We've got a customer that runs robotics courses in schools. They own the robots, cart them from school to school and pay for every repair. They want a four-wheel robot car chassis that students build from a kit with hand tools, with no glue or soldering. A trainer has to be able to change a dead motor or wheel in the classroom. Figure on 1,500 a year, used indoors and dry.

It carries 0.5 kg of computer, battery and sensors. It drives mazes with 300 mm square cells and must turn round inside one. It should do at least 0.5 m/s on the flat. Floors have cables about 5 mm thick, and with the load on, all four wheels should stay down when one rides over a cable. Leave 15 mm clear underneath. Cameras and lidars ride on top, so keep the motors' shaking away from them. Students will pick it up by whatever is bolted on, so one mounting point must hold the loaded robot. The bare chassis goes in a drawer 75 mm deep and should weigh under 650 g.

Their gear is fixed: a computer on M2.5 holes at 58 x 49 mm, small lidars with four M2.5 holes in a square on circles from 16 to 40 mm, and brackets that use 20-series slot nuts (6.2 mm slot). The driver board runs on 6 V and has two motor channels, 3 A each, with keyed two-pole sockets at 2 mm pitch. We need to land at $35 in parts and labour. We're a small sheet-metal shop, so tooling has to stay under $10,000, and I have nobody to put tiny mechanisms together.

# The design

**What the maze, the cables and the load ask for**

A loaded robot at about 1.06 kg weighs 10.4 N, or 2.6 N a wheel. Three cases matter: turning on the spot with that load, one wheel on a 5 mm cable, and a student lifting all 10.4 N by one bracket.

The 300 mm cell limits the diagonal. I take 67 mm wheels, a 133 mm wheelbase and a 150.5 mm track. Over the tyres that is 200 x 175 mm, which sweeps a 266 mm circle.

**Turning inside one cell**

A steered front axle at 35° would turn about a point 133 / tan 35° = 190 mm from the centreline, so it can't turn within the cell. The two sides must run at different speeds and scrub the tyres round.

With a friction of 0.6, each wheel needs 0.6 x 2.6 N x 66.5 / 75.25 x 33.5 mm = 46 N·mm. If only two of the four wheels were driven, each would need 92 N·mm, more than the 80 N·mm stall torque of a cheap gearmotor. So all four are driven. Keeping the wheelbase shorter than the track also cuts the scrub torque.

**Motors at this price**

$35 rules out metal-geared motors with encoders. The TT gearmotor is a catalogue item, and so is a five-spoke wheel for its shaft. Making our own would take a mould for every gear and case half, and somebody to assemble them. The tooling limit and the labour both forbid it.

At 1:48 and 6 V it turns at 190 rpm, which is 0.67 m/s. Rolling drag of 5% takes 0.05 x 2.6 N x 33.5 mm = 4.4 N·mm a wheel and slows it to about 0.63 m/s. A 1:120 version would give more torque but only 0.27 m/s.

The running torque is 20 N·mm, so straight driving is easy. Turning on the spot draws about 0.8 A a motor and is for seconds only. A side's two motors share a driver channel and take 2 x 1.3 A = 2.6 A stalled.

The output runs in plain moulded bores. With half the robot's weight on one wheel, the outer bore sees about 10 N on 6.9 x 1.3 mm, or 1.1 MPa.

**Keeping four wheels down**

In a rigid frame, a 5 mm cable under one wheel leaves another hanging. An axle on a pivot pin would follow the floor, but it needs bushes and stops, and it passes the motors' shaking straight to the camera.

Instead, each axle is a module on rubber. A U-shaped carrier holds two gearmotors. Four hollow silicone balls sit between its floor and a middle plate. Four 14 mm standoffs carry an upper plate over the middle plate, and a fifth ball is squeezed between the two. The carrier thus forms a cage round the end of the middle plate and touches it only through silicone.

All ten balls are one stock gimbal damper, 9.3 mm high when free. The centre ball is pressed to 4 mm and pushes with an estimated 21 N. That squeezes each lower ball 0.8 mm into its 8.5 mm gap. It also keeps the lower balls pressed when the robot is lifted, since a module with its wheels weighs only 1.5 N. Sitting on the centreline, the fifth ball adds little roll stiffness.

Each lower ball gives about 21 / 4 / 0.8 = 6.6 N/mm. The four stand 18.8 and 21.8 mm off the centreline, so an axle's roll stiffness is 6.6 x 1,657 = 10,900 N·mm/rad. A 5 mm cable twists the axles 0.033 rad apart, half at each. That moves 1.2 N between the wheels of an axle, and the lightest keeps 1.4 N.

**Stacking it under the tyre tops**

Heights here are with the robot upright; it is drawn on its back. The carriers' underside is 20.1 mm above the floor and the balls' flanges reach down to 18.1 mm. The middle plate is at 30.1 mm. Eight 20 mm standoffs lift the deck to 51.6 mm, which leaves a bay for leads. The rails' tops are at 63.1 mm, below the 67 mm tyres.

The front rail screws end about 4 mm above the motors, over a groove in their end caps. An axle at 2.8° of roll lifts the motor there by 49 x sin 2.8° = 2.4 mm, and 1 mm of bounce leaves about 0.5 mm. That sets the travel at 2.8° of roll with 1 mm of bounce. At the rear the screws stand over the taller gearboxes, so they are M3 x 8 instead of M3 x 10.

**Six plates from one sheet thickness**

The deck, middle plate, carriers and upper plates are 1.5 mm 5052-H32, which also fits the balls' grooves. They weigh about 160 g. Steel is 2.9 times as dense and would take the chassis from 560 to about 870 g.

At 1,500 to 3,000 of each a year, laser and press brake need no dedicated press tools, and extra slots cost only cutting time. The flat plates are tumbled for students' hands, and all six are anodised black. The carriers are tapped for the motor screws, so a trainer needs no nut behind the flange.

**Somewhere to bolt things and to lift by**

Slot nuts need an undercut, which a flat plate can't give. Two 145 mm lengths of 20 x 10 mm 6063-T6 extrusion run along the deck, 98 mm apart. Lifting by a rail's front end puts 10.4 N at 51.5 mm from its nearest screw. If the slot floor alone carried that, it would see 22 MPa, against a yield of about 170 MPa.

A moulded nylon cap bolts down each rail end and covers the sawn edge. One mould makes all four, and it is the only one we buy. Between the rails the deck has the computer's holes round a 66 x 57 mm window, and crossed slots for lidars.

**Leads that neither pull nor stiffen**

The gearmotors come with 200 mm leads soldered on, and we crimp the keyed plugs. A tie holds each pair to its own axle's upper plate, so a tug doesn't reach the solder tags. The slack beyond it lets the axle move.

**Building and repairing it**

1. Fit the short standoffs, lower balls and gearmotors to the carriers.
2. Bolt the rails and caps to the deck.
3. Fit the long standoffs and centre balls to the middle plate, then button on the carriers.
4. Screw down the upper plates, which squeezes the balls.
5. Tie the leads, screw on the deck, tuck in the plugs and push on the wheels.

The wheels grip flats on the shafts through crush ribs and pull off by hand, at an estimated 45 to 70 N. To change a motor, pull its wheel, undo two M3 screws, unplug it and cut its tie. The tie is reached through the 14.5 mm gap under the deck, or with the deck's eight screws out. Four of those stand 2.25 mm from a rail's side and need a slim driver.

**Check against the brief**

- Turning in a 300 mm cell: met, 266 mm. With the load it takes 46 of 80 N·mm at a friction of 0.6. On a floor that grips at 1.0 it would take 77, close to stall and more than the fuses below would leave. Such a floor is missed until the tyres or gearmotors change, and carpet is to be tested.
- Payload 0.5 kg: met in straight driving, 4.4 of 20 N·mm; turns on the spot for seconds only. How many turns in a row the motors stand, and how long they last, isn't shown and must be tested.
- Speed 0.5 m/s: met, about 0.63 m/s loaded.
- Four wheels down on a 5 mm cable: to be tested; the balls' stiffness is an estimate.
- 15 mm underneath: met, 18.1 mm, and about 17 mm when full drive pitches a carrier by an estimated 3°.
- Shaking at the camera: to be tested.
- Lifting by one mounting: the rail holds by calculation; the deck round its standoffs and at the computer's and lidar's holes is to be tested.
- Drawer 75 mm: met, 67 mm. Mass under 650 g: met, about 560 g.
- Computer, lidar and slot nuts: met; the deck's holes are at 58 x 49 mm, the rails' slots are 6.2 mm wide and the lidar slots take circles from 14 to 44 mm.
- Driver: met at stall, 2.6 A of 3 A at 6 V. The four plugs are JST PH; the buyer must confirm that the sockets are too, with two a channel, or each side needs a Y lead, whose single plug must stand 2.6 A at stall, while JST PH is rated at 2 A. Reversing at full speed briefly draws nearly twice the stall current, which misses the 3 A. Programs must stop the wheels first, but students write them, so we must also ask whether the board limits its current.
- Hand tools, no glue or solder: met. Changing a motor or wheel in the classroom: to be tested.
- $35 and $10,000: not costed; parts, labour and the mould must be priced before release. Stock gearmotors, wheels and balls, laser-cut plates and a single mould serve both.

Two weak spots remain. The suspension has no separate stops, so a hard drop, or a hard start with an axle at the end of its roll, can knock motors against rail screws. It needs stops that meet first. The motors have no protection of their own, so a stall must be cut off within seconds, and at 2.6 A a 3 A driver channel may never do it. That need is missed. Before release each motor must get a resettable fuse in its lead, at some cost against the $35, and its rating has still to be worked out. It must carry 0.8 A through a turn and open at 1.3 A before the motor gets too hot to touch. Those are a factor of 1.6 apart, while such fuses are commonly sure to open only at twice the current they hold for good. One that holds 0.5 A and opens at 1 A may do, if a test shows that it lasts through a turn and opens soon enough at a stall. Its resistance counts too: the motor has 6 / 1.3 = 4.6 ohms, so 0.5 ohm in the fuse would cut the stall torque from 80 to 72 N·mm, and the current that has to open it from 1.3 to 1.2 A. The robot then couldn't turn on a floor that grips at 1.0, which takes 77 N·mm, so it needs tyres that grip less or stronger gearmotors, and carpet must be tested with the fuses in. The model doesn't have these fuses yet.

design.py (build123d, millimetres) builds the pieces and their assembly, and ends with product, the parts list, where each made piece names the folder of its shop programs. Its other words: bodies: what moves as one, the first standing still; joins: how the copies of a body hold; joints: a tree, each at 0 in the pose drawn; couples: gears, screws, belts and cables; rolls: how it runs on the floor; springs: their two ends; cables: drawn only; order: each copy with the way it comes from, and how far; show: about six seconds of the product at work; along: threaded on before the wire is fixed; carries: the load of its use; yearly: how many are made in a year; spec: the ratings, loads, sizes and flows of such a product; drives: what moves each axis; tools: tool points with their payload. Part 1 of 2:

FILE: design.py
"""Four-wheel robot chassis with two rubber-mounted axle modules, lying on its back."""

import math

from build123d import *


# ---- Layout. Heights count from the carriers' underside, with the robot the right way up.
WHEELBASE, TRACK = 133, 150.5
TYRE_D, TYRE_W = 67, 24.5
SHEET = 1.5
LOWER_GAP, SHORT_POST, LONG_POST = 8.5, 14, 20
AXLE_H = 13.4
MIDDLE_H = SHEET + LOWER_GAP
UPPER_H = SHEET + SHORT_POST
UPPER_GAP = UPPER_H - MIDDLE_H - SHEET
DECK_H = MIDDLE_H + SHEET + LONG_POST
RAIL_H = DECK_H + SHEET
AXLE_X = WHEELBASE / 2
M25_HOLE, M3_HOLE, M3 = 2.7, 3.2, 3
DRAFT = 1
LEAN = math.tan(math.radians(DRAFT))
LEAD = 0.3  # lead-in chamfers
SIDES = (-1, 1)

# ---- Hole patterns; a module's count outward from its axle
END_POST, MID_POST = (91.5, 18.5), (8, 36.75)
MODULE_POSTS = [(17.8, 34), (-15.2, 30.8)]
MODULE_BALLS = [(9, 18.8), (-9, 21.8)]
BALL_HOLE = 8.5
COMPUTER = (58, 49)  # Raspberry Pi mounting holes, M2.5
SMALL_COMPUTER_W = 23  # Raspberry Pi Zero mounting holes, 58 x 23
SERVO_CIRCLE, SERVO_BORE = 14, 11  # bus servo horn

# ---- Deck
DECK_CORNER = [(95, 20), (90, 25), (90, 39.5), (86.5, 43), (86.5, 47.5), (75, 59)]
WINDOW_L, WINDOW_W, WINDOW_EAR = 66, 57, 7.5
FRONT_TONGUE, REAR_TONGUE = 10, 30
LIDAR_X, LIDAR_SLOT = -58.7, (7, 22)
SERVO_XS = (-74.5, 68.2)
CLIP_X, CLIP_YS = 43.2, (22.7, 35.6)
SIDE_HOLES, FRONT_HOLES = [(21.8, 40), (36.6, 40)], [(-88, 0), (-56, -23.5), (-56, 23.5)]
LIDAR_CABLE_X, REAR_CABLE_X = -45.3, 48.2
# Slots as middle, length, width and angle: those at all four corners, then the rear's for boards and a battery box
BOARD_SLOT_Y = 10.6
CORNER_SLOTS = [((77.3, 34.4), 6.8, 6, 90), ((50.8, 38), 11, 3, 90), ((63.8, 41.5), 11, 3, 0), ((CLIP_X, sum(CLIP_YS) / 2), 11.2, 3, 90)]
REAR_SLOTS = [((37.8, BOARD_SLOT_Y), 16.5, 4, 0), ((56.6, BOARD_SLOT_Y), 13, 4, 0), ((80, BOARD_SLOT_Y), 13, 4, 0), ((SERVO_XS[1], COMPUTER[1] / 2), 26, 3, 0)]

# ---- Middle plate
MIDDLE_CORNER = [(94.5, 26), (90.5, 30), (57.5, 30), (53.5, 26), (45.5, 26), (45.5, 33.5), (11, 33.5), (11, 39.8)]  # waist round the module's standoffs
MIDDLE_WINDOW, MIDDLE_WINDOW_X = 19, 32
MIDDLE_HOLES, MIDDLE_END_SLOT_X, CLUSTER_Y = [(86.5, 5.4), (49.5, 9.3)], 82.7, 9.6
MIDDLE_SLOTS = [((19.7, COMPUTER[1] / 2), 18.2, 4, 0), ((38.4, 23), 11.4, 2.7, 0), ((8.5, CLUSTER_Y), 11.3, 2.5, 0)]

# ---- Carrier and upper plate
CARRIER_L, CARRIER_W, FLANGE_H, FLANGE_CHAMFER = 45, 82, 25.2, 9
BEND_R = 1.5  # one thickness, the least for 5052
BEND_RELIEF = 1.2
NOTCH_W, OUTER_NOTCH, INNER_NOTCH = 49.6, 3.5, 5
FLOOR_SLOT, FLOOR_SLOT_Y = (18, 3), 8.5
SHAFT_WINDOW, PIP_WINDOW, PIP_WINDOW_X = (16, 8), (15, 6), -12.5
UPPER_W, UPPER_BAY, UPPER_BAY_Y = 76, (-11, 15), 28
UPPER_SLOT, UPPER_SLOT_W, UPPER_SLOT_YS, UPPER_CROSS_SLOT_X = (-8.5, 15.5), 3.5, (13, 21.5), 14

# ---- Rails (1020 section, 6.2 slot for 20-series nuts) and their caps
RAIL_L, RAIL_W, RAIL_T, RAIL_Y = 145, 20, 10, 49
SLOT_W, SLOT_FLOOR, SLOT_LIP, SLOT_ROOM, SLOT_KNEE = 6.2, 3.8, 8.2, 11, 6.6
RAIL_VOID_D, RAIL_VOID_AT = 3.3, (7, 3)
RAIL_SCREW_XS, RAIL_SCREW_L = (-21, 47.5), 10
SHORT_SCREW_L = 8  # the rear pair stands over the gearboxes, and ends at its nuts
CAP_L, CAP_BACK, CAP_CHEEK, CAP_NOSE_W, CAP_FLOOR = 8.7, 1.8, 2.5, 10.4, 2
CAP_SCREW_X, CAP_POCKET_W, CAP_PLAY, CAP_TONGUE, CAP_KEY = 5.3, 5.7, 0.25, 2, 5
CAP_RECESS = [(5.9, 1.3), (11, 1.3), (11, 8.3)]

# ---- Damping balls, ten of one stock article, each drawn as it sits between its plates
BALL_D, SQUEEZED_D, BALL_FLANGE_D, BALL_FLANGE_T, BALL_BORE = 16.8, 17.4, 11.7, 1.9, 5
BALL_SEAM_W, BALL_SEAM_H = 0.2, 0.1
# The upper plate squeezes the centre ball from its free height with about 21 N, which presses each lower ball in by 0.8 mm.
# Full drive then pitches a loaded axle 3 degrees of the 4 that are free, and a turn on the spot yaws it less than 2 of 5.
BALL_FREE_H, BALL_WALL, BALL_SHORE = 9.3, 1.5, 60

# ---- Wheels, the stock ones for the TT gearmotor's shaft
RIM_D, RIM_W, RIM_LIP = 52, 24, 1.1
SEAT_R = 24.5  # tyre seat
BARREL_R, LEDGE_R, MOUTH_R = 23.2, 21, 22.5
SPOKES, SPOKE_T, SPOKE_TIP_W, SPOKE_TIP_R, SPOKE_TAPER, VALLEY_R = 5, 2.4, 4.9, 22, 9.5, 6.5
RIB_T, RIB_DEPTHS = 2, (9, 12, 18)  # the rib behind each spoke, at the hub, half way and at the barrel
LEDGE_DEPTH, RIM_WALL = 4.5, 1.5
DISH_R, DISH_FLOOR_R, DISH_DEPTH, BOSS_DEPTH = 9, 7.4, 6.5, 3.5
HUB_D, DIMPLE_R, PIP_R = 9.4, 15.2, 6.2
SOCKET_LEAD, SOCKET_PLAY, CRUSH_RIB_D, CRUSH = 2.8, 0.05, 0.8, 0.06
TYRE_WALL, BEAD_W, BEAD_STRETCH = 2.2, 2.2, 0.55
BEAD_KEYS, BEAD_KEY_W, BEAD_KEY_H = 4, 1.4, 0.9
SHOULDER_R, GROOVE_END_R = 2.4, 29.7
CROSS_GROOVES, GROOVE_W, GROOVE_DEPTH, GROOVE_SWEEP, GROOVE_STAGGER = 45, 0.6, 0.6, 2.7, 0.5
RING_GROOVES, CENTRE_GROOVE_W = (3.8, 7.7), 0.9

# ---- The bought TT gearmotor's gearbox, greased for life. X runs from the output toward the motor, Z along the output, with the case's split at 0.
CASE_W, CASE_STEP, CASE_CORNER, CASE_WALL = 22.4, 25.9, 4.5, 1.3
INNER_DEPTH, OUTER_DEPTH = 8.5, 10
CASE_EDGE_R = 0.5
NECK_D, NECK_END, NECK_BLEND = 22.2, 37, 2
FIX_AT, FIX_HOLE, FIX_SCREW_L = (20, 8.75), 3.1, 22
CASE_SCREW_AT, CASE_SCREW_D, CASE_SCREW_PITCH, CASE_SCREW_L, CASE_SCREW_SINK = (23, 5.9), 1.7, 0.6, 14, 1.6
PEG_AT, PEG_D, PEG_H = (-8.3, 8.3), 1.5, 2
TAB_L, TAB_W, TAB_Z = 5, 5.2, (-2.1, 0.7)
PIP_D, PIP_H = 4, 2
LUG_X, LUG_L, LUG_W, LUG_H, LUG_LIP = 30.2, 2, 5, 2.2, 0.8
SHAFT_D, SHAFT_FLATS, SHAFT_L = 5.4, 3.7, 8.2  # the TT gearmotor's standard wheel shaft
JOURNAL_D, JOURNAL_BORE, JOURNAL_PROUD, COLLAR_D = 6.92, 7, 0.5, 8.4
SHAFT_CORE_D, SHAFT_CORE_L = 1.5, 5.5
PIN_D, PIN_L, AXLE_L = 2, 18, 22
RUN_BORE, PRESS_BORE, PIN_SEAT, GEAR_HUB_D, PRESS_HUB_D = 2.08, 1.98, 2.02, 3.6, 4.6
PIN_Z, AXLE_Z, PIN_ROOM = -7.5, -10.5, 0.6  # each pin bottoms at its inner end, and has room for its length's tolerance at the other
MODULE, BACKLASH, PRESSURE_ANGLE = 0.5, 0.1, 20
STUB, STUB_TEETH = 0.07, 10  # pinions with fewer teeth have their tips cut back to a land of 0.35 modules or more
# Teeth and profile shift of each gear: 32/8 x 30/15 x 27/18 x 36/9 = 48
MOTOR_PINION, CROWN_TEETH = (8, 0.3), 32
CROWN_PINION, SECOND_WHEEL = (15, 0.2), (30, -0.2)
SECOND_PINION, THIRD_WHEEL = (18, 0), (27, 0)
THIRD_PINION, OUTPUT_WHEEL = (9, 0.4), (36, -0.4)
PIN_X = MODULE * (THIRD_PINION[0] + OUTPUT_WHEEL[0]) / 2
THIRD_RATIO = -OUTPUT_WHEEL[0] / THIRD_PINION[0]
SECOND_RATIO = -THIRD_WHEEL[0] / SECOND_PINION[0]
CROWN_RATIO = -SECOND_WHEEL[0] / CROWN_PINION[0]
ROTOR_RATIO = -CROWN_TEETH / MOTOR_PINION[0]
# Levels of each gear's steps along Z
END_PLAY, CROWN_PLAY = 0.15, 0.05
CROWN_Z = (-5.6, -4.1, -2.8, 0.9)
CROWN_TIP_Z, CROWN_RING = -1.7, (7.8, 9)
SECOND_Z = (-4.1, -1, 0.7, 4.75)
THIRD_Z = (CROWN_Z[3] + CROWN_PLAY, 3.1, 4.6, OUTER_DEPTH - CASE_WALL - END_PLAY)
OUTPUT_Z = (SECOND_Z[3] + END_PLAY, 5.2, 8.1, OUTER_DEPTH - CASE_WALL - END_PLAY)
PINION_Z = (2, 4.2, 6.7)
CROWN_PAD_D = 2.4  # backs the crown gear under the motor's pinion

# ---- The gearmotor's own motor, 130 size with a short shaft, and its strap
MOTOR_X, MOTOR_D, MOTOR_FLATS, CAN_L, END_CAP_L, END_CAP_ROUND = 25, 20, 15, 20, 5, 2.5
NOSE_D, NOSE_L, TAIL_D, TAIL_L, MOTOR_PLAY = 6, 1.6, 10, 2.2, 0.1
CAN_TAB_W, CAN_TAB_L, CAP_GROOVE_W, CAP_GROOVE_DEPTH = 2.4, 1.6, 4, 1.5
CAN_WALL, STACK_D, STACK_Z, COMMUTATOR_D, COMMUTATOR_Z = 0.5, 12.6, (-13, -4.5), 3.6, (-23, -16.5)
POLE_W, SPACER_D = 2, 3
ROTOR_BORE, NOSE_HOLE, BUSH_PRESS = PIN_D + 0.05, 3, 0.01
BUSH_D, BUSH_Z = NOSE_D - 2 * CAN_WALL, (-CAN_WALL, NOSE_L - CAN_WALL)  # the front bearing fills the can's nose
COMMUTATOR_HUB_D, COMMUTATOR_GAP = 2.8, 0.3
LEAF_T, BRUSH_PRESS = 0.15, 0.2  # each brush's leaf is drawn free, this far into the commutator that it presses on
BRUSH_X = COMMUTATOR_D / 2 - BRUSH_PRESS
BRUSH_T, BRUSH_Z, TAG_REACH, TAG_EYE, TAG_Y = 0.25, (-22.5, -20.5), 9, 7.5, 7.2
STRAP_T, STRAP_W, STRAP_RING_D, EYE_W, EYE_L, EYE_BAR, EYE_HOLE = 0.8, 8, 16, 12, 10.6, 2.4, 6
STRAP_PULL = 0.3  # the strap is moulded this much short, and presses the motor into its nest

# ---- Standoffs and their screws
POST_AF, POST_THREAD, POST_PITCH, POST_TAP = 4, 2.5, 0.45, 6
POST_SCREW_L, POST_HEAD_D, POST_HEAD_H = 5.1, 4, 0.9

# ---- Motor leads, their plugs (JST PH, 2 mm pitch) and their ties
WIRE_D, LEAD_L, PLUG_PITCH, PLUG_SIZE, PLUG_AT = 0.9, 200, 2, (6.85, 5.8, 4.5), (44, 17.7)
TIE_W, TIE_T, TIE_HEAD = 2.5, 1, (4.5, 4.5, 3.3)
TIE_BAR = (UPPER_SLOT_YS[1] + UPPER_SLOT_W / 2, UPPER_BAY_Y)  # the upper plate's bar between its outer slot and its bay
HANK_R, HANK_XS, HANK_RISE, HANK_EXIT_X = 8.5, (7, -5), 2, -13  # the spare length, wound flat on the upper plate
CONTACT_SIZE, CONTACT_X = (5.7, 1.4, 2), 0.5
CONTACT_Z = (PLUG_SIZE[2] - 1) / 2

# ---- Ratings
WHEEL_RPM, STALL_NM, RUNNING_NM, PAYLOAD_KG = 190, 0.08, 0.02, 0.5
ROLL_RANGE, BOUNCE_RANGE = 2.8, 1  # each axle, both at once, on its balls alone

ON_BASE = (Align.CENTER, Align.CENTER, Align.MIN)


# ---------------------------------------------------------------- Shared features
def both(*points):
    """The points and their images across the X axis."""
    return [(x, s * y) for x, y in points for s in SIDES]


def quad(*points):
    """The points and their images across both axes."""
    return both(*[(s * x, y) for x, y in points for s in SIDES])


def closed(half):
    """A closed outline from its half on +Y, which runs toward -X."""
    return half + [(x, -y) for x, y in reversed(half)]


def rod(d, z0, z1, d1=None):
    """A cylinder, or a cone to d1, on the Z axis."""
    base = Plane.XY.offset(z0)
    return Solid.make_cylinder(d / 2, z1 - z0, base) if d1 is None else Solid.make_cone(d / 2, d1 / 2, z1 - z0, base)


def drafted(d, z0, z1):
    """A round pin that is d across at z0 and narrows toward z1."""
    slim = d - 2 * LEAN * abs(z1 - z0)
    return rod(d, z0, z1, slim) if z1 > z0 else rod(slim, z1, z0, d)


def cored(d, z):
    """A hole that is d across at z and widens toward the split at 0, so that its pin draws."""
    wide = d + 1.2 * LEAN * abs(z)
    return rod(wide, 0, z, d) if z > 0 else rod(d, z, 0, wide)


def turned(points):
    """The outline (r, z) revolved about Z."""
    return Solid.revolve(Face(Wire.make_polygon([(r, 0, z) for r, z in points])), 360, Axis.Z)


def bore(d, mouth, end, lead=LEAD):
    """A hole from its mouth to its end, with a lead-in."""
    way = math.copysign(1, end - mouth)
    return turned([(0, mouth), (d / 2 + lead, mouth), (d / 2, mouth + lead * way), (d / 2, end), (0, end)])


def pin_blank(d, z0, z1, lead=0.2):
    """A round pin, chamfered at each end."""
    return turned([(0, z0), (d / 2 - lead, z0), (d / 2, z0 + lead), (d / 2, z1 - lead), (d / 2 - lead, z1), (0, z1)])


def flatted(d, flats):
    with BuildSketch(mode=Mode.PRIVATE) as section:
        Circle(d / 2)
        Rectangle(2 * d, flats, mode=Mode.INTERSECT)
    return section.sketch


def polar(r, angle):
    return r * math.cos(angle), r * math.sin(angle)


# ---------------------------------------------------------------- Plates
def make_deck():
    ear_x, ear_y = WINDOW_L / 2 - WINDOW_EAR, WINDOW_W / 2 - WINDOW_EAR
    with BuildPart() as deck:
        with BuildSketch() as window:
            Polygon(*closed([(ear_x, REAR_TONGUE / 2), (WINDOW_L / 2, REAR_TONGUE / 2), (WINDOW_L / 2, ear_y), (ear_x, ear_y), (ear_x, WINDOW_W / 2),
                             (-ear_x, WINDOW_W / 2), (-ear_x, ear_y), (-WINDOW_L / 2, ear_y), (-WINDOW_L / 2, FRONT_TONGUE / 2), (-ear_x, FRONT_TONGUE / 2)]), align=None)
            corners = window.vertices()
            ears = [v for v in corners if abs(v.X) < ear_x + 0.1 and abs(v.Y) < ear_y + 0.1]
            fillet([v for v in corners if v not in ears], 0.8)
            fillet([v for v in window.vertices() if any((v.center() - e.center()).length < 0.01 for e in ears)], 3.5)
        with BuildSketch() as plan:
            Polygon(*closed(DECK_CORNER + [(-x, y) for x, y in reversed(DECK_CORNER)]), align=None)
            fillet(plan.vertices(), 1.5)
            add(window.sketch, mode=Mode.SUBTRACT)
            with Locations(*quad(END_POST, MID_POST, (COMPUTER[0] / 2, COMPUTER[1] / 2), *SIDE_HOLES)):
                Circle(M25_HOLE / 2, mode=Mode.SUBTRACT)
            with Locations(*both(*[(x, RAIL_Y) for x in RAIL_SCREW_XS]), *quad((RAIL_L / 2 + CAP_SCREW_X, RAIL_Y))):
                Circle(M3_HOLE / 2, mode=Mode.SUBTRACT)
            # Cable holes and accessory slots, alike at the four corners
            for middle, length, width, angle in CORNER_SLOTS:
                with Locations(*quad(middle)):
                    SlotOverall(length, width, rotation=angle, mode=Mode.SUBTRACT)
            with Locations(*quad(*[(CLIP_X, y) for y in CLIP_YS])):
                Circle(1.5, mode=Mode.SUBTRACT)
            with Locations(*[(s * COMPUTER[0] / 2, 0) for s in SIDES]):
                SlotOverall(5.4, 2.5, rotation=90, mode=Mode.SUBTRACT)
            # A servo horn seat at each end
            with Locations(*[(x, 0) for x in SERVO_XS]):
                Circle(SERVO_BORE / 2, mode=Mode.SUBTRACT)
                with PolarLocations(SERVO_CIRCLE / 2 - 0.2, 4):
                    Circle(1.7, mode=Mode.SUBTRACT)
            # Front: the lidar's crossed slots and cable holes
            with Locations((LIDAR_X, 0)):
                Circle(2.5, mode=Mode.SUBTRACT)
                with PolarLocations(sum(LIDAR_SLOT) / 2, 4, 45):
                    SlotCenterToCenter(LIDAR_SLOT[1] - LIDAR_SLOT[0], 3, mode=Mode.SUBTRACT)
            with Locations((LIDAR_CABLE_X, 0)):
                RectangleRounded(5, 10, 1, mode=Mode.SUBTRACT)
            with Locations(*FRONT_HOLES):
                Circle(1.25, mode=Mode.SUBTRACT)
            # Rear: slots for boards and a battery box
            for middle, length, width, angle in REAR_SLOTS:
                with Locations(*both(middle)):
                    SlotOverall(length, width, rotation=angle, mode=Mode.SUBTRACT)
            with Locations(*both(*[(COMPUTER[0] * k, SMALL_COMPUTER_W / 2) for k in (0.5, 1.5)])):
                Circle(1.45, mode=Mode.SUBTRACT)
            with Locations((REAR_CABLE_X, 0)):
                Circle(3.1, mode=Mode.SUBTRACT)
        extrude(plan.sketch, SHEET)
    return deck.part


def make_middle_plate():
    with BuildPart() as plate:
        with BuildSketch() as plan:
            Polygon(*closed(MIDDLE_CORNER + [(-x, y) for x, y in reversed(MIDDLE_CORNER)]), align=None)
            fillet(plan.vertices(), 2.5)
            with Locations(*quad(END_POST, MID_POST, *MIDDLE_HOLES, (COMPUTER[0] / 2, COMPUTER[1] / 2))):
                Circle(M25_HOLE / 2, mode=Mode.SUBTRACT)
            with Locations(*quad(*[(AXLE_X + x, y) for x, y in MODULE_BALLS]), *[(s * AXLE_X, 0) for s in SIDES]):
                Circle(BALL_HOLE / 2, mode=Mode.SUBTRACT)
            with Locations(*[(s * MIDDLE_WINDOW_X, 0) for s in SIDES]):
                RectangleRounded(MIDDLE_WINDOW, MIDDLE_WINDOW, 3.5, mode=Mode.SUBTRACT)
            # Slots for straps and boards
            with Locations(*both((0, COMPUTER[1] / 2))):
                SlotOverall(17, 4, mode=Mode.SUBTRACT)
            for middle, length, width, angle in MIDDLE_SLOTS:
                with Locations(*quad(middle)):
                    SlotOverall(length, width, rotation=angle, mode=Mode.SUBTRACT)
            with Locations(*[(s * MIDDLE_END_SLOT_X, 0) for s in SIDES]):
                SlotOverall(6, 2.4, rotation=90, mode=Mode.SUBTRACT)
            # Central cluster for a servo horn or an inertial sensor
            Circle(3, mode=Mode.SUBTRACT)
            with PolarLocations(SERVO_CIRCLE / 2, 4):
                Circle(1.55, mode=Mode.SUBTRACT)
            with Locations(*both((0, CLUSTER_Y))):
                Circle(1.3, mode=Mode.SUBTRACT)
        extrude(plan.sketch, SHEET)
    return plate.part


def module_outline(width):
    """Plan of a carrier's floor or an upper plate, notched at both ends."""
    x, y = CARRIER_L / 2, NOTCH_W / 2
    return closed([(x - OUTER_NOTCH, y - OUTER_NOTCH), (x, y), (x, width / 2), (-x, width / 2), (-x, y), (INNER_NOTCH - x, y - INNER_NOTCH)])


def carrier_floor(width):
    with BuildSketch(mode=Mode.PRIVATE) as floor:
        Polygon(*module_outline(width), align=None)
        fillet([v for v in floor.vertices() if abs(v.Y) < NOTCH_W / 2 + 0.1], 2)
        with Locations(*both(*MODULE_BALLS)):
            Circle(BALL_HOLE / 2, mode=Mode.SUBTRACT)
        with Locations(*both(*MODULE_POSTS)):
            Circle(M25_HOLE / 2, mode=Mode.SUBTRACT)
        with Locations(*both((0, FLOOR_SLOT_Y))):
            SlotOverall(*FLOOR_SLOT, mode=Mode.SUBTRACT)
    return floor.sketch


def carrier_flange():
    """A flange above its bend: X along the robot, Y its height."""
    x, foot = CARRIER_L / 2, BEND_R + SHEET
    with BuildSketch(mode=Mode.PRIVATE) as flange:
        Polygon((-x, foot), (x, foot), (x, FLANGE_H - FLANGE_CHAMFER), (x - FLANGE_CHAMFER, FLANGE_H), (-x, FLANGE_H), align=None)
        fillet([v for v in flange.vertices() if v.Y > foot + 0.1], 1.5)
        with Locations((0, AXLE_H)):
            SlotOverall(*SHAFT_WINDOW, rotation=90, mode=Mode.SUBTRACT)
        with Locations((PIP_WINDOW_X, AXLE_H)):
            SlotOverall(*PIP_WINDOW, rotation=90, mode=Mode.SUBTRACT)
    return flange.sketch


# Three turns of M3 in the flange hold each motor screw without a nut: they strip at 1.4 kN, and 0.1 N m clamps with 0.17 kN, 12 MPa on the gearbox
MOTOR_TAPS = [(-FIX_AT[0], AXLE_H + s * FIX_AT[1]) for s in SIDES]


def carrier_bend():
    """The bend on +Y about its own axis, with a V-shaped relief in each end."""
    heel, x = BEND_R + SHEET, CARRIER_L / 2
    with BuildPart(mode=Mode.PRIVATE) as bend:
        with BuildSketch(Plane.YZ):
            Circle(heel)
            Circle(BEND_R, mode=Mode.SUBTRACT)
            Rectangle(heel, heel, align=(Align.MIN, Align.MAX), mode=Mode.INTERSECT)
        extrude(amount=x, both=True)
        for s in SIDES:
            notches = [Wire.make_polygon([(s * x, r, 0), (s * (x - BEND_RELIEF), r / 2, -r / 2), (s * x, 0, -r)]) for r in (BEND_R / 2, 2 * heel)]
            add(Solid.make_loft(notches, ruled=True), mode=Mode.SUBTRACT)
    return bend.part


def make_carrier():
    heel = BEND_R + SHEET
    flat = CARRIER_W / 2 - heel
    with BuildPart() as carrier:
        extrude(carrier_floor(2 * flat), SHEET, dir=(0, 0, 1))
        add([Rot(0, 0, turn) * Pos(0, flat, heel) * carrier_bend() for turn in (0, 180)])
        for y in (CARRIER_W / 2, SHEET - CARRIER_W / 2):
            extrude(Plane.XZ.offset(-y) * carrier_flange(), SHEET, dir=(0, -1, 0))
        with BuildSketch(Plane.XZ):
            with Locations(*MOTOR_TAPS):
                Circle(M3 / 2)
        extrude(amount=CARRIER_W, both=True, mode=Mode.SUBTRACT)
    return carrier.part


def make_upper_plate():
    with BuildPart() as plate:
        with BuildSketch() as plan:
            Polygon(*module_outline(UPPER_W), align=None)
            for end, size in ((1, 2.5), (-1, 6)):  # the inner corners pass the motor screws' tips
                chamfer([v for v in plan.vertices() if abs(v.Y) > UPPER_W / 2 - 0.1 and end * v.X > CARRIER_L / 2 - 0.1], size)
            # Bays for the gearboxes' idle shaft ends
            with Locations(*both((sum(UPPER_BAY) / 2, UPPER_W / 2))):
                RectangleRounded(UPPER_BAY[1] - UPPER_BAY[0], UPPER_W - 2 * UPPER_BAY_Y, 3, mode=Mode.SUBTRACT)
            fillet([v for v in plan.vertices() if not NOTCH_W / 2 + 0.1 < abs(v.Y) < UPPER_BAY_Y + 3.1], 1.2)
            Circle(BALL_HOLE / 2, mode=Mode.SUBTRACT)
            with Locations(*both(*MODULE_POSTS)):
                Circle(M25_HOLE / 2, mode=Mode.SUBTRACT)
            with Locations(*both(*[(sum(UPPER_SLOT) / 2, y) for y in UPPER_SLOT_YS])):
                SlotOverall(UPPER_SLOT[1] - UPPER_SLOT[0], UPPER_SLOT_W, mode=Mode.SUBTRACT)
            with Locations((UPPER_CROSS_SLOT_X, 0)):
                SlotOverall(13, 3, rotation=90, mode=Mode.SUBTRACT)
        extrude(plan.sketch, SHEET, dir=(0, 0, 1))
    return plate.part


# ---------------------------------------------------------------- Rails
def rail_section():
    """X across the rail, Y its height."""
    neck, room = SLOT_W / 2, SLOT_ROOM / 2
    half = [(0.7, SLOT_FLOOR), (1, SLOT_FLOOR - 0.3), (1.3, SLOT_FLOOR), (neck, SLOT_FLOOR), (room, SLOT_KNEE), (room, SLOT_LIP), (neck, SLOT_LIP),
            (neck, RAIL_T - 0.6), (neck + 0.6, RAIL_T - 0.6), (neck + 0.6, RAIL_T)]
    with BuildSketch(mode=Mode.PRIVATE) as section:
        RectangleRounded(RAIL_W, RAIL_T, 1.2, align=(Align.CENTER, Align.MIN))
        Polygon(*half, *[(-x, y) for x, y in reversed(half)], align=None, mode=Mode.SUBTRACT)
        fillet([v for v in section.vertices() if abs(abs(v.X) - room) < 0.01], 0.5)
        with Locations(*[(s * RAIL_VOID_AT[0], RAIL_VOID_AT[1]) for s in SIDES]):
            Circle(RAIL_VOID_D / 2, mode=Mode.SUBTRACT)
    return section.sketch


def make_rail():
    with BuildPart() as rail:
        extrude(Plane.YZ * rail_section(), RAIL_L / 2, both=True)
        with Locations(*[(x, 0, 0) for x in RAIL_SCREW_XS]):
            Cylinder(M3_HOLE / 2, SLOT_KNEE, align=ON_BASE, mode=Mode.SUBTRACT)
    return rail.part


def cap_recesses():
    """A three-cornered recess in each cheek of a rail cap."""
    with BuildPart(mode=Mode.PRIVATE) as recesses:
        with BuildSketch(Plane.YZ.offset(CAP_L)) as mouths:
            Polygon(*CAP_RECESS, align=None)
            mirror(about=Plane.YZ)
        for mouth in mouths.sketch.faces():
            add(Solid.extrude_taper(mouth if mouth.normal_at().X < 0 else -mouth, (CAP_CHEEK - CAP_L, 0, 0), DRAFT))
    return recesses.part


def make_rail_cap():
    """A wedge that plugs the rail's end and bolts to the deck; X points away from the rail."""
    neck, room, floor = SLOT_W / 2 - CAP_PLAY, SLOT_ROOM / 2 - CAP_PLAY, SLOT_FLOOR + CAP_PLAY
    with BuildPart() as cap:
        with BuildSketch():
            Polygon(*closed([(CAP_L, CAP_NOSE_W / 2), (CAP_CHEEK, RAIL_W / 2), (-1, RAIL_W / 2)]), align=None)
        extrude(amount=RAIL_T, dir=(0, 0, 1), taper=DRAFT)  # draft and a sharp foot for the mould's parting
        fillet(cap.faces().sort_by(Axis.Z)[-1].edges().filter_by(Axis.X), 1.2)
        with BuildSketch(Plane.XZ):
            Polygon((0, 0), (CAP_L, 0), (CAP_L, CAP_FLOOR), (CAP_BACK, RAIL_T), (0, RAIL_T), align=None)
        extrude(amount=RAIL_W, both=True, mode=Mode.INTERSECT)
        # A pocket that keeps the nut from turning, and the screw's hole
        with BuildSketch(Plane.XY.offset(CAP_FLOOR)):
            with Locations((CAP_BACK, 0)):
                RectangleRounded(2 * CAP_L, CAP_POCKET_W, 2.4, align=(Align.MIN, Align.CENTER))
        extrude(amount=RAIL_T, taper=-DRAFT, mode=Mode.SUBTRACT)
        with Locations((CAP_SCREW_X, 0, 0)):
            Cylinder(M3_HOLE / 2 + 0.1, CAP_FLOOR, align=ON_BASE, mode=Mode.SUBTRACT)
        add(cap_recesses(), mode=Mode.SUBTRACT)
        # Tongue in the slot's mouth, and a key under its lips
        with Locations((0, 0, SLOT_KNEE)):
            Box(CAP_TONGUE, 2 * neck, RAIL_T - SLOT_KNEE, align=(Align.MAX, Align.CENTER, Align.MIN))
        with BuildSketch(Plane((0, 0, 0), x_dir=(0, -1, 0), z_dir=(-1, 0, 0))):
            half = [(neck, floor), (room, SLOT_KNEE + 0.1), (room, SLOT_LIP - 2 * CAP_PLAY)]
            Polygon(*half, *[(-y, z) for y, z in reversed(half)], align=None)
        extrude(amount=CAP_KEY, taper=DRAFT)
        chamfer(cap.faces().sort_by(Axis.X)[0].edges(), LEAD)
    return cap.part


# ---------------------------------------------------------------- Damping balls
def ball_room(gap, d):
    """Half section of a ball's hollow, about its middle."""
    z, end = gap / 2 - BALL_WALL, gap / 2 + SHEET + BALL_FLANGE_T
    seat = max(BALL_FLANGE_D - 0.8, d - gap + 0.1) / 2
    with BuildSketch(mode=Mode.PRIVATE) as room:
        with BuildLine():
            Polyline((seat, z), (BALL_BORE / 2, z), (BALL_BORE / 2, end), (0, end), (0, -end), (BALL_BORE / 2, -end), (BALL_BORE / 2, -z), (seat, -z))
            ThreePointArc((seat, -z), (d / 2 - BALL_WALL, 0), (seat, z))
        make_face()
    return room.sketch


def ball(gap, d):
    """A hollow ball between two plates, buttoned through each by a neck and a flange."""
    z, seat = gap / 2, max(BALL_FLANGE_D, d - gap) / 2
    button = [(seat, z), (BALL_HOLE / 2, z), (BALL_HOLE / 2, z + SHEET), (BALL_FLANGE_D / 2, z + SHEET), (BALL_FLANGE_D / 2, z + SHEET + BALL_FLANGE_T), (0, z + SHEET + BALL_FLANGE_T)]
    with BuildPart() as damper:
        with BuildSketch(Plane.XZ) as section:
            with BuildLine():
                Polyline(*button, *[(r, -h) for r, h in reversed(button)])
                ThreePointArc((seat, -z), (d / 2, 0), (seat, z))
            make_face()
            fillet([v for v in section.vertices() if v.X > 1 and abs(v.Y) > z + SHEET + 0.1], 0.4)
            add(ball_room(gap, d), mode=Mode.SUBTRACT)
        revolve(axis=Axis.Z)
        # The mould's seam runs across each flange
        with Locations(*[(x * (BALL_BORE + BALL_FLANGE_D - 0.8) / 4, 0, s * (z + SHEET + BALL_FLANGE_T)) for x in SIDES for s in SIDES]):
            Box((BALL_FLANGE_D - BALL_BORE) / 2 - 0.5, BALL_SEAM_W, 2 * BALL_SEAM_H)
    return damper.part


def make_damping_ball():
    return ball(LOWER_GAP, BALL_D)


def make_centre_ball():
    return ball(UPPER_GAP, SQUEEZED_D)  # the same ball, squeezed by the upper plate


# ---------------------------------------------------------------- Wheels
RIM_FACE = RIM_W / 2
LEDGE_Z, DISH_Z = RIM_FACE - LEDGE_DEPTH, RIM_FACE - DISH_DEPTH
WHEEL_Z = TRACK / 2 - CARRIER_W / 2 - INNER_DEPTH
HUB_END = OUTER_DEPTH + JOURNAL_PROUD - WHEEL_Z
LIP_Z = RIM_FACE - RIM_LIP
BEAD_Z = LIP_Z - 0.15


def spoke_half_width(r):
    return SPOKE_TIP_W / 2 + (SPOKE_TIP_R - r) * math.tan(math.radians(SPOKE_TAPER))


def star(grow, z):
    """The spokes' outline at height z, grown all round."""
    slope, sector, tip = math.tan(math.radians(SPOKE_TAPER)), math.pi / SPOKES, BARREL_R
    valley = (spoke_half_width(0) + grow) / (math.tan(sector) + slope)
    arm = [(tip, -spoke_half_width(tip) - grow), (tip, spoke_half_width(tip) + grow), (valley, valley * math.tan(sector))]
    with BuildSketch(Plane.XY.offset(z), mode=Mode.PRIVATE) as outline:
        Polygon(*[Vector(p).rotate(Axis.Z, 360 / SPOKES * k) for k in range(SPOKES) for p in arm], align=None)
        fillet([v for v in outline.vertices() if math.hypot(v.X, v.Y) < tip / 2], VALLEY_R - grow)
    return outline.sketch


def rim_back():
    """The back (r, z) of the dish, the spokes and the ledge."""
    floor, back, foot = DISH_Z - RIM_WALL, RIM_FACE - SPOKE_T, LEDGE_Z - RIM_WALL
    return [(0, floor), (DISH_FLOOR_R + RIM_WALL - 0.3, floor), (DISH_R + RIM_WALL - 0.5, back), (LEDGE_R - 2, back), (LEDGE_R, foot), (BARREL_R - 0.1, foot)]


def spoke_rib():
    """The rib behind the spoke on +X; it deepens from the hub to the barrel."""
    inner, outer, top = HUB_D / 2 - 0.5, BARREL_R + 0.2, RIM_FACE - SPOKE_T + 0.1
    edge = [(r, RIM_FACE - depth) for r, depth in zip((inner, (inner + outer) / 2, outer), RIB_DEPTHS)]
    with BuildPart(mode=Mode.PRIVATE) as rib:
        with BuildSketch(Plane.XZ):
            with BuildLine():
                ThreePointArc(*edge)
                Polyline(edge[2], (outer, LEDGE_Z - 0.5), (LEDGE_R, LEDGE_Z - 0.5), (LEDGE_R - 1, top), (DISH_R + 0.3, top), (DISH_FLOOR_R + 0.5, DISH_Z - 0.5), (inner, DISH_Z - 0.5), edge[0])
            make_face()
        extrude(amount=RIB_T, both=True)
        with BuildSketch(Plane.YZ):
            half = [(RIB_T / 2, RIM_FACE), (RIB_T / 2 - LEAN * RIM_W, -RIM_FACE)]
            Polygon(*half, *[(-y, z) for y, z in reversed(half)], align=None)
        extrude(amount=RIM_D, both=True, mode=Mode.INTERSECT)
    return rib.part


def wheel_socket():
    """A tapered lead-in, the sliding seat on the shaft's flats, and the cored hole beyond it"""
    seat_end, rib_out = HUB_END + SHAFT_L + 0.5, CRUSH_RIB_D / 2 - CRUSH
    with BuildPart(mode=Mode.PRIVATE) as socket:
        extrude(Pos(0, 0, HUB_END) * flatted(SHAFT_D + SOCKET_PLAY, SHAFT_FLATS + SOCKET_PLAY), seat_end - HUB_END)
        loft([Pos(0, 0, HUB_END) * flatted(SHAFT_D + 2 * LEAD, SHAFT_FLATS + 2 * LEAD), Pos(0, 0, HUB_END + SOCKET_LEAD) * flatted(SHAFT_D - 0.1, SHAFT_FLATS - 0.1)])
        add(drafted(SHAFT_FLATS - 0.4, seat_end, RIM_FACE - BOSS_DEPTH - RIM_WALL))
        # Four crush ribs alone grip the shaft, so that the wheel goes on and comes off with 45 to 70 N
        with Locations(*[(s * x, s * y) for x, y in ((SHAFT_D / 2 + rib_out, 0), (0, SHAFT_FLATS / 2 + rib_out)) for s in SIDES]):
            add(turned([(0, HUB_END + 1), (CRUSH_RIB_D / 2, HUB_END + SOCKET_LEAD + 1), (CRUSH_RIB_D / 2, seat_end), (0, seat_end)]), mode=Mode.SUBTRACT)
    return socket.part


def bead_keys(grow):
    """Ribs behind the rim's lips, which key the tyre's beads"""
    with BuildPart(mode=Mode.PRIVATE) as keys:
        with PolarLocations(SEAT_R, BEAD_KEYS):
            with Locations(*[(0, 0, s * (LIP_Z - BEAD_W / 2)) for s in SIDES]):
                Box(2 * BEAD_KEY_H + grow, BEAD_KEY_W + grow, BEAD_W + 10 * grow)
    return keys.part


def make_rim():
    foot = DISH_Z - RIM_WALL
    with BuildPart() as rim:
        # Spokes, falling away at their tips, round a dished centre
        loft([star((RIM_FACE - foot) * LEAN, foot), star(0, RIM_FACE)], ruled=True)
        with BuildSketch(Plane.XZ) as dome:
            Polygon(*rim_back(), (BARREL_R - 0.1, LEDGE_Z + 0.6), (LEDGE_R - 0.4, RIM_FACE), (DISH_R, RIM_FACE), (DISH_FLOOR_R, DISH_Z), (0, DISH_Z), align=None)
            fillet([v for v in dome.vertices() if v.Y > RIM_FACE - 0.1], 0.8)
        revolve(axis=Axis.Z, mode=Mode.INTERSECT)
        # Barrel with a ledge inside and a lip on each side of the tyre seat
        with BuildSketch(Plane.XZ) as barrel:
            Polygon((BARREL_R, -RIM_FACE), (RIM_D / 2, -RIM_FACE), (RIM_D / 2, -LIP_Z), (SEAT_R, -BEAD_Z), (SEAT_R, BEAD_Z), (RIM_D / 2, LIP_Z), (RIM_D / 2, RIM_FACE), (MOUTH_R + 0.2, RIM_FACE),
                    (MOUTH_R, LEDGE_Z), (LEDGE_R + 0.2, LEDGE_Z), (LEDGE_R, LEDGE_Z - RIM_WALL), (BARREL_R - 0.3, LEDGE_Z - RIM_WALL), align=None)
            fillet([v for v in barrel.vertices() if abs(v.Y) > RIM_FACE - 0.1], 0.6)
        revolve(axis=Axis.Z)
        add(bead_keys(0))
        # Hub, ribs, centre boss, pips and dimples
        add(rod(HUB_D - 0.2, HUB_END, foot, HUB_D + 0.4))
        with PolarLocations(0, SPOKES):
            add(spoke_rib())
        add(turned([(0, DISH_Z), (HUB_D / 2 + 0.1, DISH_Z), (HUB_D / 2, RIM_FACE - BOSS_DEPTH - LEAD), (HUB_D / 2 - LEAD, RIM_FACE - BOSS_DEPTH), (0, RIM_FACE - BOSS_DEPTH)]))
        with PolarLocations(PIP_R, 4):
            add(rod(1.2, DISH_Z, DISH_Z + 0.8, 0.9))
        with PolarLocations(DIMPLE_R, SPOKES):
            add(rod(1.2, RIM_FACE - 0.4, RIM_FACE, 2.7), mode=Mode.SUBTRACT)
        add(wheel_socket(), mode=Mode.SUBTRACT)
    return rim.part


def tread_section(inset, foot):
    """Half section through the tread and the side walls, set in by inset, down to the radius foot."""
    with BuildSketch(mode=Mode.PRIVATE) as section:
        add(Rot(0, 0, 180) * Circle(TYRE_D / 2 - inset, mode=Mode.PRIVATE))
        with Locations((foot, 0)):
            Rectangle(TYRE_D, TYRE_W - 2 * inset, align=(Align.MIN, Align.CENTER), mode=Mode.INTERSECT)
        fillet([v for v in section.vertices() if v.X > foot + 0.1], max(SHOULDER_R - inset, 1))
    return section.sketch


def tyre_room():
    """Half section of the tyre's hollow, between its beads."""
    with BuildSketch(mode=Mode.PRIVATE) as room:
        add(tread_section(TYRE_WALL, RIM_D / 2 + 1.5))
        Polygon(*closed([(RIM_D / 2 + 1.5, TYRE_W / 2 - TYRE_WALL), (RIM_D / 2, BEAD_Z - BEAD_W), (0, BEAD_Z - BEAD_W)]), align=None)
    return room.sketch


def cross_groove():
    """One curved groove from the tread's middle out over the +Z shoulder."""
    edge, sweep = TYRE_W / 2 + 0.2, GROOVE_SWEEP - GROOVE_STAGGER
    with BuildPart(mode=Mode.PRIVATE) as groove:
        with BuildSketch(Plane.YZ.offset(GROOVE_END_R)):
            with BuildLine():
                for y in (-GROOVE_W / 2, GROOVE_W / 2):
                    TangentArc((y - sweep, edge), (y + GROOVE_STAGGER, 0), tangent=(0, -1))
                for y, z in ((-sweep, edge), (GROOVE_STAGGER, 0)):
                    Line((y - GROOVE_W / 2, z), (y + GROOVE_W / 2, z))
            make_face()
        extrude(amount=5, dir=(1, 0, 0))
        revolve(Plane.YZ * tread_section(GROOVE_DEPTH - 0.05, RIM_D / 2), Axis.Z, mode=Mode.SUBTRACT)
    return groove.part


def tyre_section():
    lip = RIM_D / 2 + 0.05
    with BuildSketch(mode=Mode.PRIVATE) as grooves:
        with Locations((TYRE_D / 2, 0)):
            Rectangle(6, CENTRE_GROOVE_W)
        with Locations(*both(*[(TYRE_D / 2, z) for z in RING_GROOVES])):
            Rectangle(6, GROOVE_W)
        add(tread_section(GROOVE_DEPTH, lip), mode=Mode.SUBTRACT)
    with BuildSketch(mode=Mode.PRIVATE) as section:
        add(tread_section(0, lip))
        chamfer([v for v in section.vertices() if v.X < lip + 0.1], 0.5)
        # Beads, moulded 2% under the rim's seat
        with Locations((SEAT_R - BEAD_STRETCH, 0)):
            Rectangle(3, 2 * BEAD_Z, align=(Align.MIN, Align.CENTER))
        add([tyre_room(), grooves.sketch], mode=Mode.SUBTRACT)
    return section.sketch


def make_tyre():
    groove = cross_groove()
    with BuildPart() as tyre:
        revolve(Plane.XZ * tyre_section(), Axis.Z)
        with PolarLocations(0, CROSS_GROOVES, 180 / CROSS_GROOVES):
            add([groove, Rot(180, 0, 0) * groove], mode=Mode.SUBTRACT)
        add(bead_keys(0.05), mode=Mode.SUBTRACT)
    return tyre.part


# ---------------------------------------------------------------- Gears
def tooth_half_angle(gear, r):
    """Half the angle that an involute tooth fills at radius r."""
    teeth, shift = gear
    alpha = math.radians(PRESSURE_ANGLE)
    pitch = MODULE * teeth / 2
    local = math.acos(min(pitch * math.cos(alpha) / r, 1))
    thickness = MODULE * (math.pi / 2 + 2 * shift * math.tan(alpha)) - BACKLASH / 2
    return thickness / (2 * pitch) + (math.tan(alpha) - alpha) - (math.tan(local) - local)


def tip_radius(gear):
    return MODULE * (gear[0] / 2 + 1 + gear[1]) - (STUB if gear[0] < STUB_TEETH else 0)

def toothed(gear, z0, z1):
    """A spur gear from z0 to z1, with a tooth on +X."""
    teeth, tip = gear[0], tip_radius(gear)
    root = MODULE * (teeth / 2 - 1.25 + gear[1])
    start = max(root, MODULE * teeth / 2 * math.cos(math.radians(PRESSURE_ANGLE)))
    radii, edges = (start, (start + tip) / 2, tip), []
    for k in range(teeth):
        at, step = 2 * math.pi * k / teeth, 2 * math.pi / teeth
        flanks = [[polar(r, at + s * tooth_half_angle(gear, r)) for r in radii] for s in SIDES]
        feet = [polar(root, at + s * tooth_half_angle(gear, root)) for s in SIDES]
        edges += [Edge.make_three_point_arc(*flank) for flank in flanks]
        edges += [Edge.make_line(foot, flank[0]) for foot, flank in zip(feet, flanks) if start > root]
        edges += [Edge.make_line(flanks[0][2], flanks[1][2]), Edge.make_line(feet[1], polar(root, at + step - tooth_half_angle(gear, root)))]
    return Solid.extrude(Pos(0, 0, z0) * Face(Wire(edges)), (0, 0, z1 - z0))


def crown_tooth_section(r):
    """Section of a crown tooth at radius r: the rack that the motor's pinion rolls on there."""
    rolling = r * MOTOR_PINION[0] / CROWN_TEETH
    slope = math.tan(math.acos(MODULE * MOTOR_PINION[0] / 2 * math.cos(math.radians(PRESSURE_ANGLE)) / rolling))
    width = 2 * math.pi * r / CROWN_TEETH - 2 * rolling * tooth_half_angle(MOTOR_PINION, rolling) - BACKLASH / 2
    half = [(min(width / 2 - (z + rolling) * slope, 0.42 * 2 * math.pi * r / CROWN_TEETH), z) for z in (CROWN_Z[2], CROWN_TIP_Z)]
    return Wire.make_polygon([(r, y, z) for y, z in half + [(-y, z) for y, z in reversed(half)]])


def make_crown_gear():
    foot, disc, face, top = CROWN_Z
    with BuildPart() as gear:
        add(rod(GEAR_HUB_D, foot, disc))
        add(rod(2 * CROWN_RING[1] + 0.1, disc, face))
        with PolarLocations(0, CROWN_TEETH, 180 / CROWN_TEETH):
            add(Solid.make_loft([crown_tooth_section(r) for r in CROWN_RING], ruled=True))
        add(toothed(CROWN_PINION, face, top))
        add(bore(RUN_BORE, foot, top), mode=Mode.SUBTRACT)
    return gear.part


def compound_gear(wheel, pinion, levels):
    foot, under, face, top = levels
    with BuildPart() as gear:
        add(rod(GEAR_HUB_D, foot, under))
        add(toothed(wheel, under, face))
        add(toothed(pinion, face, top))
        add(bore(RUN_BORE, foot, top), mode=Mode.SUBTRACT)
    return gear.part


def make_second_gear():
    return compound_gear(SECOND_WHEEL, SECOND_PINION, SECOND_Z)


def make_third_gear():
    return compound_gear(THIRD_WHEEL, THIRD_PINION, THIRD_Z)


def shaft_end(shoulder, way):
    """The flatted end of the output shaft, from its shoulder outward."""
    with BuildPart(mode=Mode.PRIVATE) as end:
        extrude(Pos(0, 0, shoulder) * flatted(SHAFT_D, SHAFT_FLATS), SHAFT_L, dir=(0, 0, way))
        chamfer(end.faces().sort_by(Axis.Z)[-1 if way > 0 else 0].edges(), LEAD)
        add(drafted(SHAFT_CORE_D, shoulder + way * SHAFT_L, shoulder + way * (SHAFT_L - SHAFT_CORE_L)), mode=Mode.SUBTRACT)
    return end.part


def journal(collar, shoulder):
    """The round that runs in the case, with a lead-in at its shoulder."""
    r, way = JOURNAL_D / 2, math.copysign(1, shoulder)
    return turned([(0, collar), (r, collar), (r, shoulder - way * LEAD), (r - LEAD, shoulder), (0, shoulder)])


def make_output_gear():
    foot, under, face, collar = OUTPUT_Z
    shoulder = OUTER_DEPTH + JOURNAL_PROUD
    with BuildPart() as gear:
        add(rod(PRESS_HUB_D, foot, under))
        add(toothed(OUTPUT_WHEEL, under, face))
        add(rod(COLLAR_D, face, collar))
        add(journal(collar, shoulder))
        add(shaft_end(shoulder, 1))
        # The web is cored from below to an even wall
        add(turned([(2.6, under), (7, under), (6.7, under + 1.4), (2.9, under + 1.4)]), mode=Mode.SUBTRACT)
        # Pressed on to a gauge over the two collars, short of the seat's floor
        add(bore(PRESS_BORE, foot, AXLE_Z + AXLE_L + PIN_ROOM), mode=Mode.SUBTRACT)
    return gear.part


IDLE_COLLAR = CASE_WALL - INNER_DEPTH + END_PLAY


def make_idle_shaft():
    shoulder, top = -INNER_DEPTH - JOURNAL_PROUD, SECOND_Z[0] - END_PLAY
    with BuildPart() as shaft:
        add(shaft_end(shoulder, -1))
        add(journal(IDLE_COLLAR, shoulder))
        add(rod(COLLAR_D, IDLE_COLLAR, IDLE_COLLAR + 1))
        add(rod(PRESS_HUB_D + 1, IDLE_COLLAR + 1, top - LEAD))
        add(rod(GEAR_HUB_D, top - LEAD, top))
        add(bore(PRESS_BORE, top, AXLE_Z), mode=Mode.SUBTRACT)
    return shaft.part


def make_pinion():
    """Its plain hub carries the press on the motor's smooth shaft."""
    foot, under, top = PINION_Z
    with BuildPart() as pinion:
        add(rod(PRESS_HUB_D, foot, under))
        add(toothed(MOTOR_PINION, under, top))
        add(bore(PRESS_BORE, foot, top), mode=Mode.SUBTRACT)
    return pinion.part


# ---------------------------------------------------------------- Gearbox case and strap
def along_motor(d, flats, x0, x1, way):
    """Half of a flat-sided round from x0 to x1, on that side of the split, with draft on both ends."""
    lean = flats / 2 * LEAN
    with BuildPart(mode=Mode.PRIVATE) as half:
        extrude(Plane.YZ.offset(x0 - 1) * flatted(d, flats), x1 - x0 + 2)
        with BuildSketch(Plane.XZ):
            Polygon((x0 - lean, 0), (x1 + lean, 0), (x1 - lean, way * flats), (x0 + lean, way * flats), align=None)
        extrude(amount=d, both=True, mode=Mode.INTERSECT)
    return half.part


def case_plan(inset, end, rear_corner):
    with BuildSketch(mode=Mode.PRIVATE) as plan:
        with Locations((inset - CASE_W / 2, 0)):
            Rectangle(end + CASE_W / 2 - inset, CASE_W - 2 * inset, align=(Align.MIN, Align.CENTER))
        fillet(plan.vertices().group_by(Axis.X)[0], CASE_CORNER - inset)
        fillet(plan.vertices().group_by(Axis.X)[-1], rear_corner)
    return plan.sketch


def case_room(way):
    """The hollow of one case half: gear room, motor nest and the window under the strap's hook"""
    floor = way * ((OUTER_DEPTH if way > 0 else INNER_DEPTH) - CASE_WALL)
    bulkhead = MOTOR_X - CASE_WALL
    with BuildPart(mode=Mode.PRIVATE) as room:
        extrude(case_plan(CASE_WALL, FIX_AT[0], 0.5), abs(floor), dir=(0, 0, way), taper=DRAFT)
        with BuildSketch():
            with Locations((bulkhead, 0)):
                Rectangle(8, 2 * CASE_SCREW_AT[1], align=(Align.MAX, Align.CENTER))
        extrude(amount=abs(floor), dir=(0, 0, way), taper=DRAFT)
        for at, d in ((FIX_AT, 5), (CASE_SCREW_AT, 4.6), (PEG_AT, 3.2)):
            with Locations(*both(at)):
                add(drafted(d + 2 * LEAN * abs(floor), floor, 0), mode=Mode.SUBTRACT)
        if way < 0:
            with Locations((PIN_X, 0)):
                add(drafted(GEAR_HUB_D + 0.6, floor, CROWN_Z[0] - CROWN_PLAY), mode=Mode.SUBTRACT)
            with Locations((PIN_X + sum(CROWN_RING) / 2, 0)):
                add(drafted(CROWN_PAD_D, floor, CROWN_Z[1] - CROWN_PLAY), mode=Mode.SUBTRACT)
        add(along_motor(MOTOR_D + MOTOR_PLAY, MOTOR_FLATS + MOTOR_PLAY, MOTOR_X, NECK_END + 1, way))
        add(along_motor(NOSE_D + MOTOR_PLAY, MOTOR_FLATS, bulkhead - 1, MOTOR_X + 1, way))
        with Locations((LUG_X, 0, 0)):
            Box(LUG_LIP + 0.2, LUG_W, INNER_DEPTH + STRAP_T + 0.1, align=(Align.MAX, Align.CENTER, Align.MIN if way > 0 else Align.MAX))
    return room.part


def neck_blend(way):
    """The hollow blend from the round neck into the corners of the case."""
    r, end = NECK_D / 2 - 0.05, CASE_STEP + NECK_BLEND
    with BuildPart(mode=Mode.PRIVATE) as blend:
        with BuildSketch():
            Polygon((CASE_STEP - 1, 0), (end, 0), (end, r + NECK_BLEND), (CASE_STEP - 1, r + NECK_BLEND), align=None)
            with Locations((end, r + NECK_BLEND)):
                Circle(NECK_BLEND + 0.02, mode=Mode.SUBTRACT)
        revolve(axis=Axis.X)
        extrude(case_plan(0.02, end + 2, 1), INNER_DEPTH - 0.02, dir=(0, 0, way), taper=DRAFT, mode=Mode.INTERSECT)
    return blend.part


def case_shell(way):
    depth = OUTER_DEPTH if way > 0 else INNER_DEPTH
    top, under = INNER_DEPTH + LUG_H, INNER_DEPTH + STRAP_T + 0.1
    with BuildPart(mode=Mode.PRIVATE) as shell:
        extrude(case_plan(0, CASE_STEP, 1), depth, dir=(0, 0, way), taper=DRAFT)
        fillet(shell.faces().sort_by(Axis.Z)[-1 if way > 0 else 0].edges(), CASE_EDGE_R)
        add(along_motor(NECK_D, 2 * INNER_DEPTH, CASE_STEP - 2, NECK_END, way))
        add(neck_blend(way))
        # Hook for the strap, with a ramp toward the motor
        with BuildSketch(Plane.XZ):
            Polygon(*[(x, way * z) for x, z in [(LUG_X, INNER_DEPTH), (LUG_X + LUG_L + 0.8, INNER_DEPTH), (LUG_X + LUG_L - 1, top), (LUG_X - LUG_LIP, top), (LUG_X - LUG_LIP, under), (LUG_X, under)]], align=None)
        extrude(amount=LUG_W / 2, both=True)
        add(case_room(way), mode=Mode.SUBTRACT)
        add(bore(JOURNAL_BORE, way * (depth - CASE_WALL), way * depth), mode=Mode.SUBTRACT)
        with Locations(*both(FIX_AT)):
            add(cored(FIX_HOLE, way * depth), mode=Mode.SUBTRACT)
    return shell.part


def make_inner_case():
    with BuildPart() as case:
        add(case_shell(-1))
        with Locations(*both(PEG_AT)):
            add(turned([(0, 0), (PEG_D / 2, 0), (PEG_D / 2, PEG_H - LEAD), (PEG_D / 2 - LEAD / 2, PEG_H), (0, PEG_H)]))
        # End tab with its tie hole
        with BuildSketch(Plane.XZ):
            x = -CASE_W / 2
            Polygon((x - TAB_L, TAB_Z[0]), (x + 0.5, TAB_Z[0]), (x + 0.5, 0), (x - 0.1, 0), (x - 0.1, TAB_Z[1]), (x - TAB_L, TAB_Z[1]), align=None)
        extrude(amount=TAB_W / 2, both=True)
        with Locations((x - TAB_L / 2, 0)):
            add(rod(2.8, *TAB_Z), mode=Mode.SUBTRACT)
        with Locations((PIN_X, 0)):
            add(bore(PRESS_BORE, CROWN_Z[0] - CROWN_PLAY, PIN_Z), mode=Mode.SUBTRACT)
        with Locations(*both(CASE_SCREW_AT)):
            add(cored(0.72 * CASE_SCREW_D, OUTER_DEPTH - CASE_SCREW_SINK - CASE_SCREW_L - 1), mode=Mode.SUBTRACT)
    return case.part


def make_outer_case():
    with BuildPart() as case:
        add(case_shell(1))
        # The locating pip also seats the gear pin
        with Locations((PIN_X, 0)):
            r, top = PIP_D / 2, OUTER_DEPTH + PIP_H
            add(turned([(0, OUTER_DEPTH), (r + 0.1, OUTER_DEPTH), (r, top - LEAD), (r - LEAD, top), (0, top)]))
            add(bore(PIN_SEAT, OUTER_DEPTH - CASE_WALL, PIN_Z + PIN_L + PIN_ROOM, 0.5), mode=Mode.SUBTRACT)
        with Locations(*both(PEG_AT)):
            add(bore(PEG_D + 0.05, 0, PEG_H + 0.3), mode=Mode.SUBTRACT)
        with Locations(*both(CASE_SCREW_AT)):
            add(cored(CASE_SCREW_D + 0.15, OUTER_DEPTH), mode=Mode.SUBTRACT)
            add(rod(3.5, OUTER_DEPTH - CASE_SCREW_SINK, OUTER_DEPTH), mode=Mode.SUBTRACT)
    return case.part


MOTOR_BACK = MOTOR_X + CAN_L + END_CAP_L
STRAP_END = LUG_X - EYE_BAR


def strap_line(out, start=STRAP_END):
    """What the strap encloses in the XZ plane, grown by out."""
    with BuildSketch(Plane.XZ, mode=Mode.PRIVATE) as line:
        slope = 0.6 * LEAN
        Polygon(*closed([(MOTOR_BACK - STRAP_PULL + out, MOTOR_FLATS / 2 + out - 0.1), (NECK_END + 0.4, INNER_DEPTH + out), (start, INNER_DEPTH + out + (NECK_END - start) * slope)]), align=None)
        fillet(line.vertices().group_by(Axis.X)[-1], END_CAP_ROUND + out)
    return line.sketch


def make_strap():
    with BuildPart() as strap:
        with BuildSketch() as plan:
            eye_end = STRAP_END + EYE_L
            Polygon(*closed([(MOTOR_BACK + 2, STRAP_W / 2), (eye_end + 0.8, STRAP_W / 2), (eye_end, EYE_W / 2), (STRAP_END, EYE_W / 2)]), align=None)
            fillet([v for v in plan.vertices() if v.X < MOTOR_BACK], 1.2)
            with Locations((LUG_X, 0)):
                RectangleRounded(EYE_HOLE, EYE_HOLE, 0.5, align=(Align.MIN, Align.CENTER), mode=Mode.SUBTRACT)
        extrude(amount=MOTOR_D, both=True)
        with BuildSketch(Plane.YZ.offset(MOTOR_BACK - END_CAP_ROUND)):
            Circle(STRAP_RING_D / 2)
        extrude(amount=END_CAP_L)
        extrude(strap_line(STRAP_T), MOTOR_D, both=True, mode=Mode.INTERSECT)
        extrude(strap_line(0, STRAP_END - 1), MOTOR_D, both=True, mode=Mode.SUBTRACT)
        with BuildSketch(Plane.YZ.offset(MOTOR_BACK - 1)):
            Circle(TAIL_D / 2 + MOTOR_PLAY)
        extrude(amount=END_CAP_L, mode=Mode.SUBTRACT)
    return strap.part


# ---------------------------------------------------------------- The motor: its shaft points along +Z from the front face
CAP_BACK_Z = -CAN_L - END_CAP_L


def make_motor_can():
    with BuildPart() as can:
        extrude(flatted(MOTOR_D, MOTOR_FLATS), -CAN_L)
        fillet(can.faces().sort_by(Axis.Z)[-1].edges(), 0.8)
        extrude(Pos(0, 0, -CAN_WALL) * flatted(MOTOR_D - 2 * CAN_WALL, MOTOR_FLATS - 2 * CAN_WALL), -CAN_L, mode=Mode.SUBTRACT)
        add(rod(NOSE_D, 0, NOSE_L))
        # The nose seats the bush, and its end wall backs it against the rotor's thrust
        add(bore(BUSH_D, *BUSH_Z), mode=Mode.SUBTRACT)
        add(rod(NOSE_HOLE, BUSH_Z[1], NOSE_L), mode=Mode.SUBTRACT)
        # Two tabs, slit from the rim and folded into the end cap's grooves
        r, root = MOTOR_D / 2 - 0.05, CAN_TAB_L - CAN_L
        with Locations((0, 0, root)):
            Box(MOTOR_D + 1, CAP_GROOVE_W, CAN_TAB_L, align=(Align.CENTER, Align.CENTER, Align.MAX), mode=Mode.SUBTRACT)
        with BuildSketch(Plane.XZ):
            tip = MOTOR_D / 2 - CAP_GROOVE_DEPTH
            Polygon((tip, -CAN_L), (tip + CAN_WALL, -CAN_L), (r, root), (r - CAN_WALL, root), align=None)
            mirror(about=Plane.YZ)
        extrude(amount=CAN_TAB_W / 2, both=True)
    return can.part


def make_motor_bush():
    with BuildPart() as bush:  # oil-filled, and pressed into the can's nose from inside
        add(pin_blank(BUSH_D + BUSH_PRESS, *BUSH_Z))
        add(rod(ROTOR_BORE, *BUSH_Z), mode=Mode.SUBTRACT)
    return bush.part


def brush_outline():
    """Plan of a brush: solder tag, shank and the leaf that bears on the commutator"""
    x, y = BRUSH_X, TAG_Y
    return [(x, -1.5), (x + LEAF_T, -1.5), (x + LEAF_T, y - BRUSH_T), (TAG_REACH, y - BRUSH_T), (TAG_REACH, y), (x, y)]
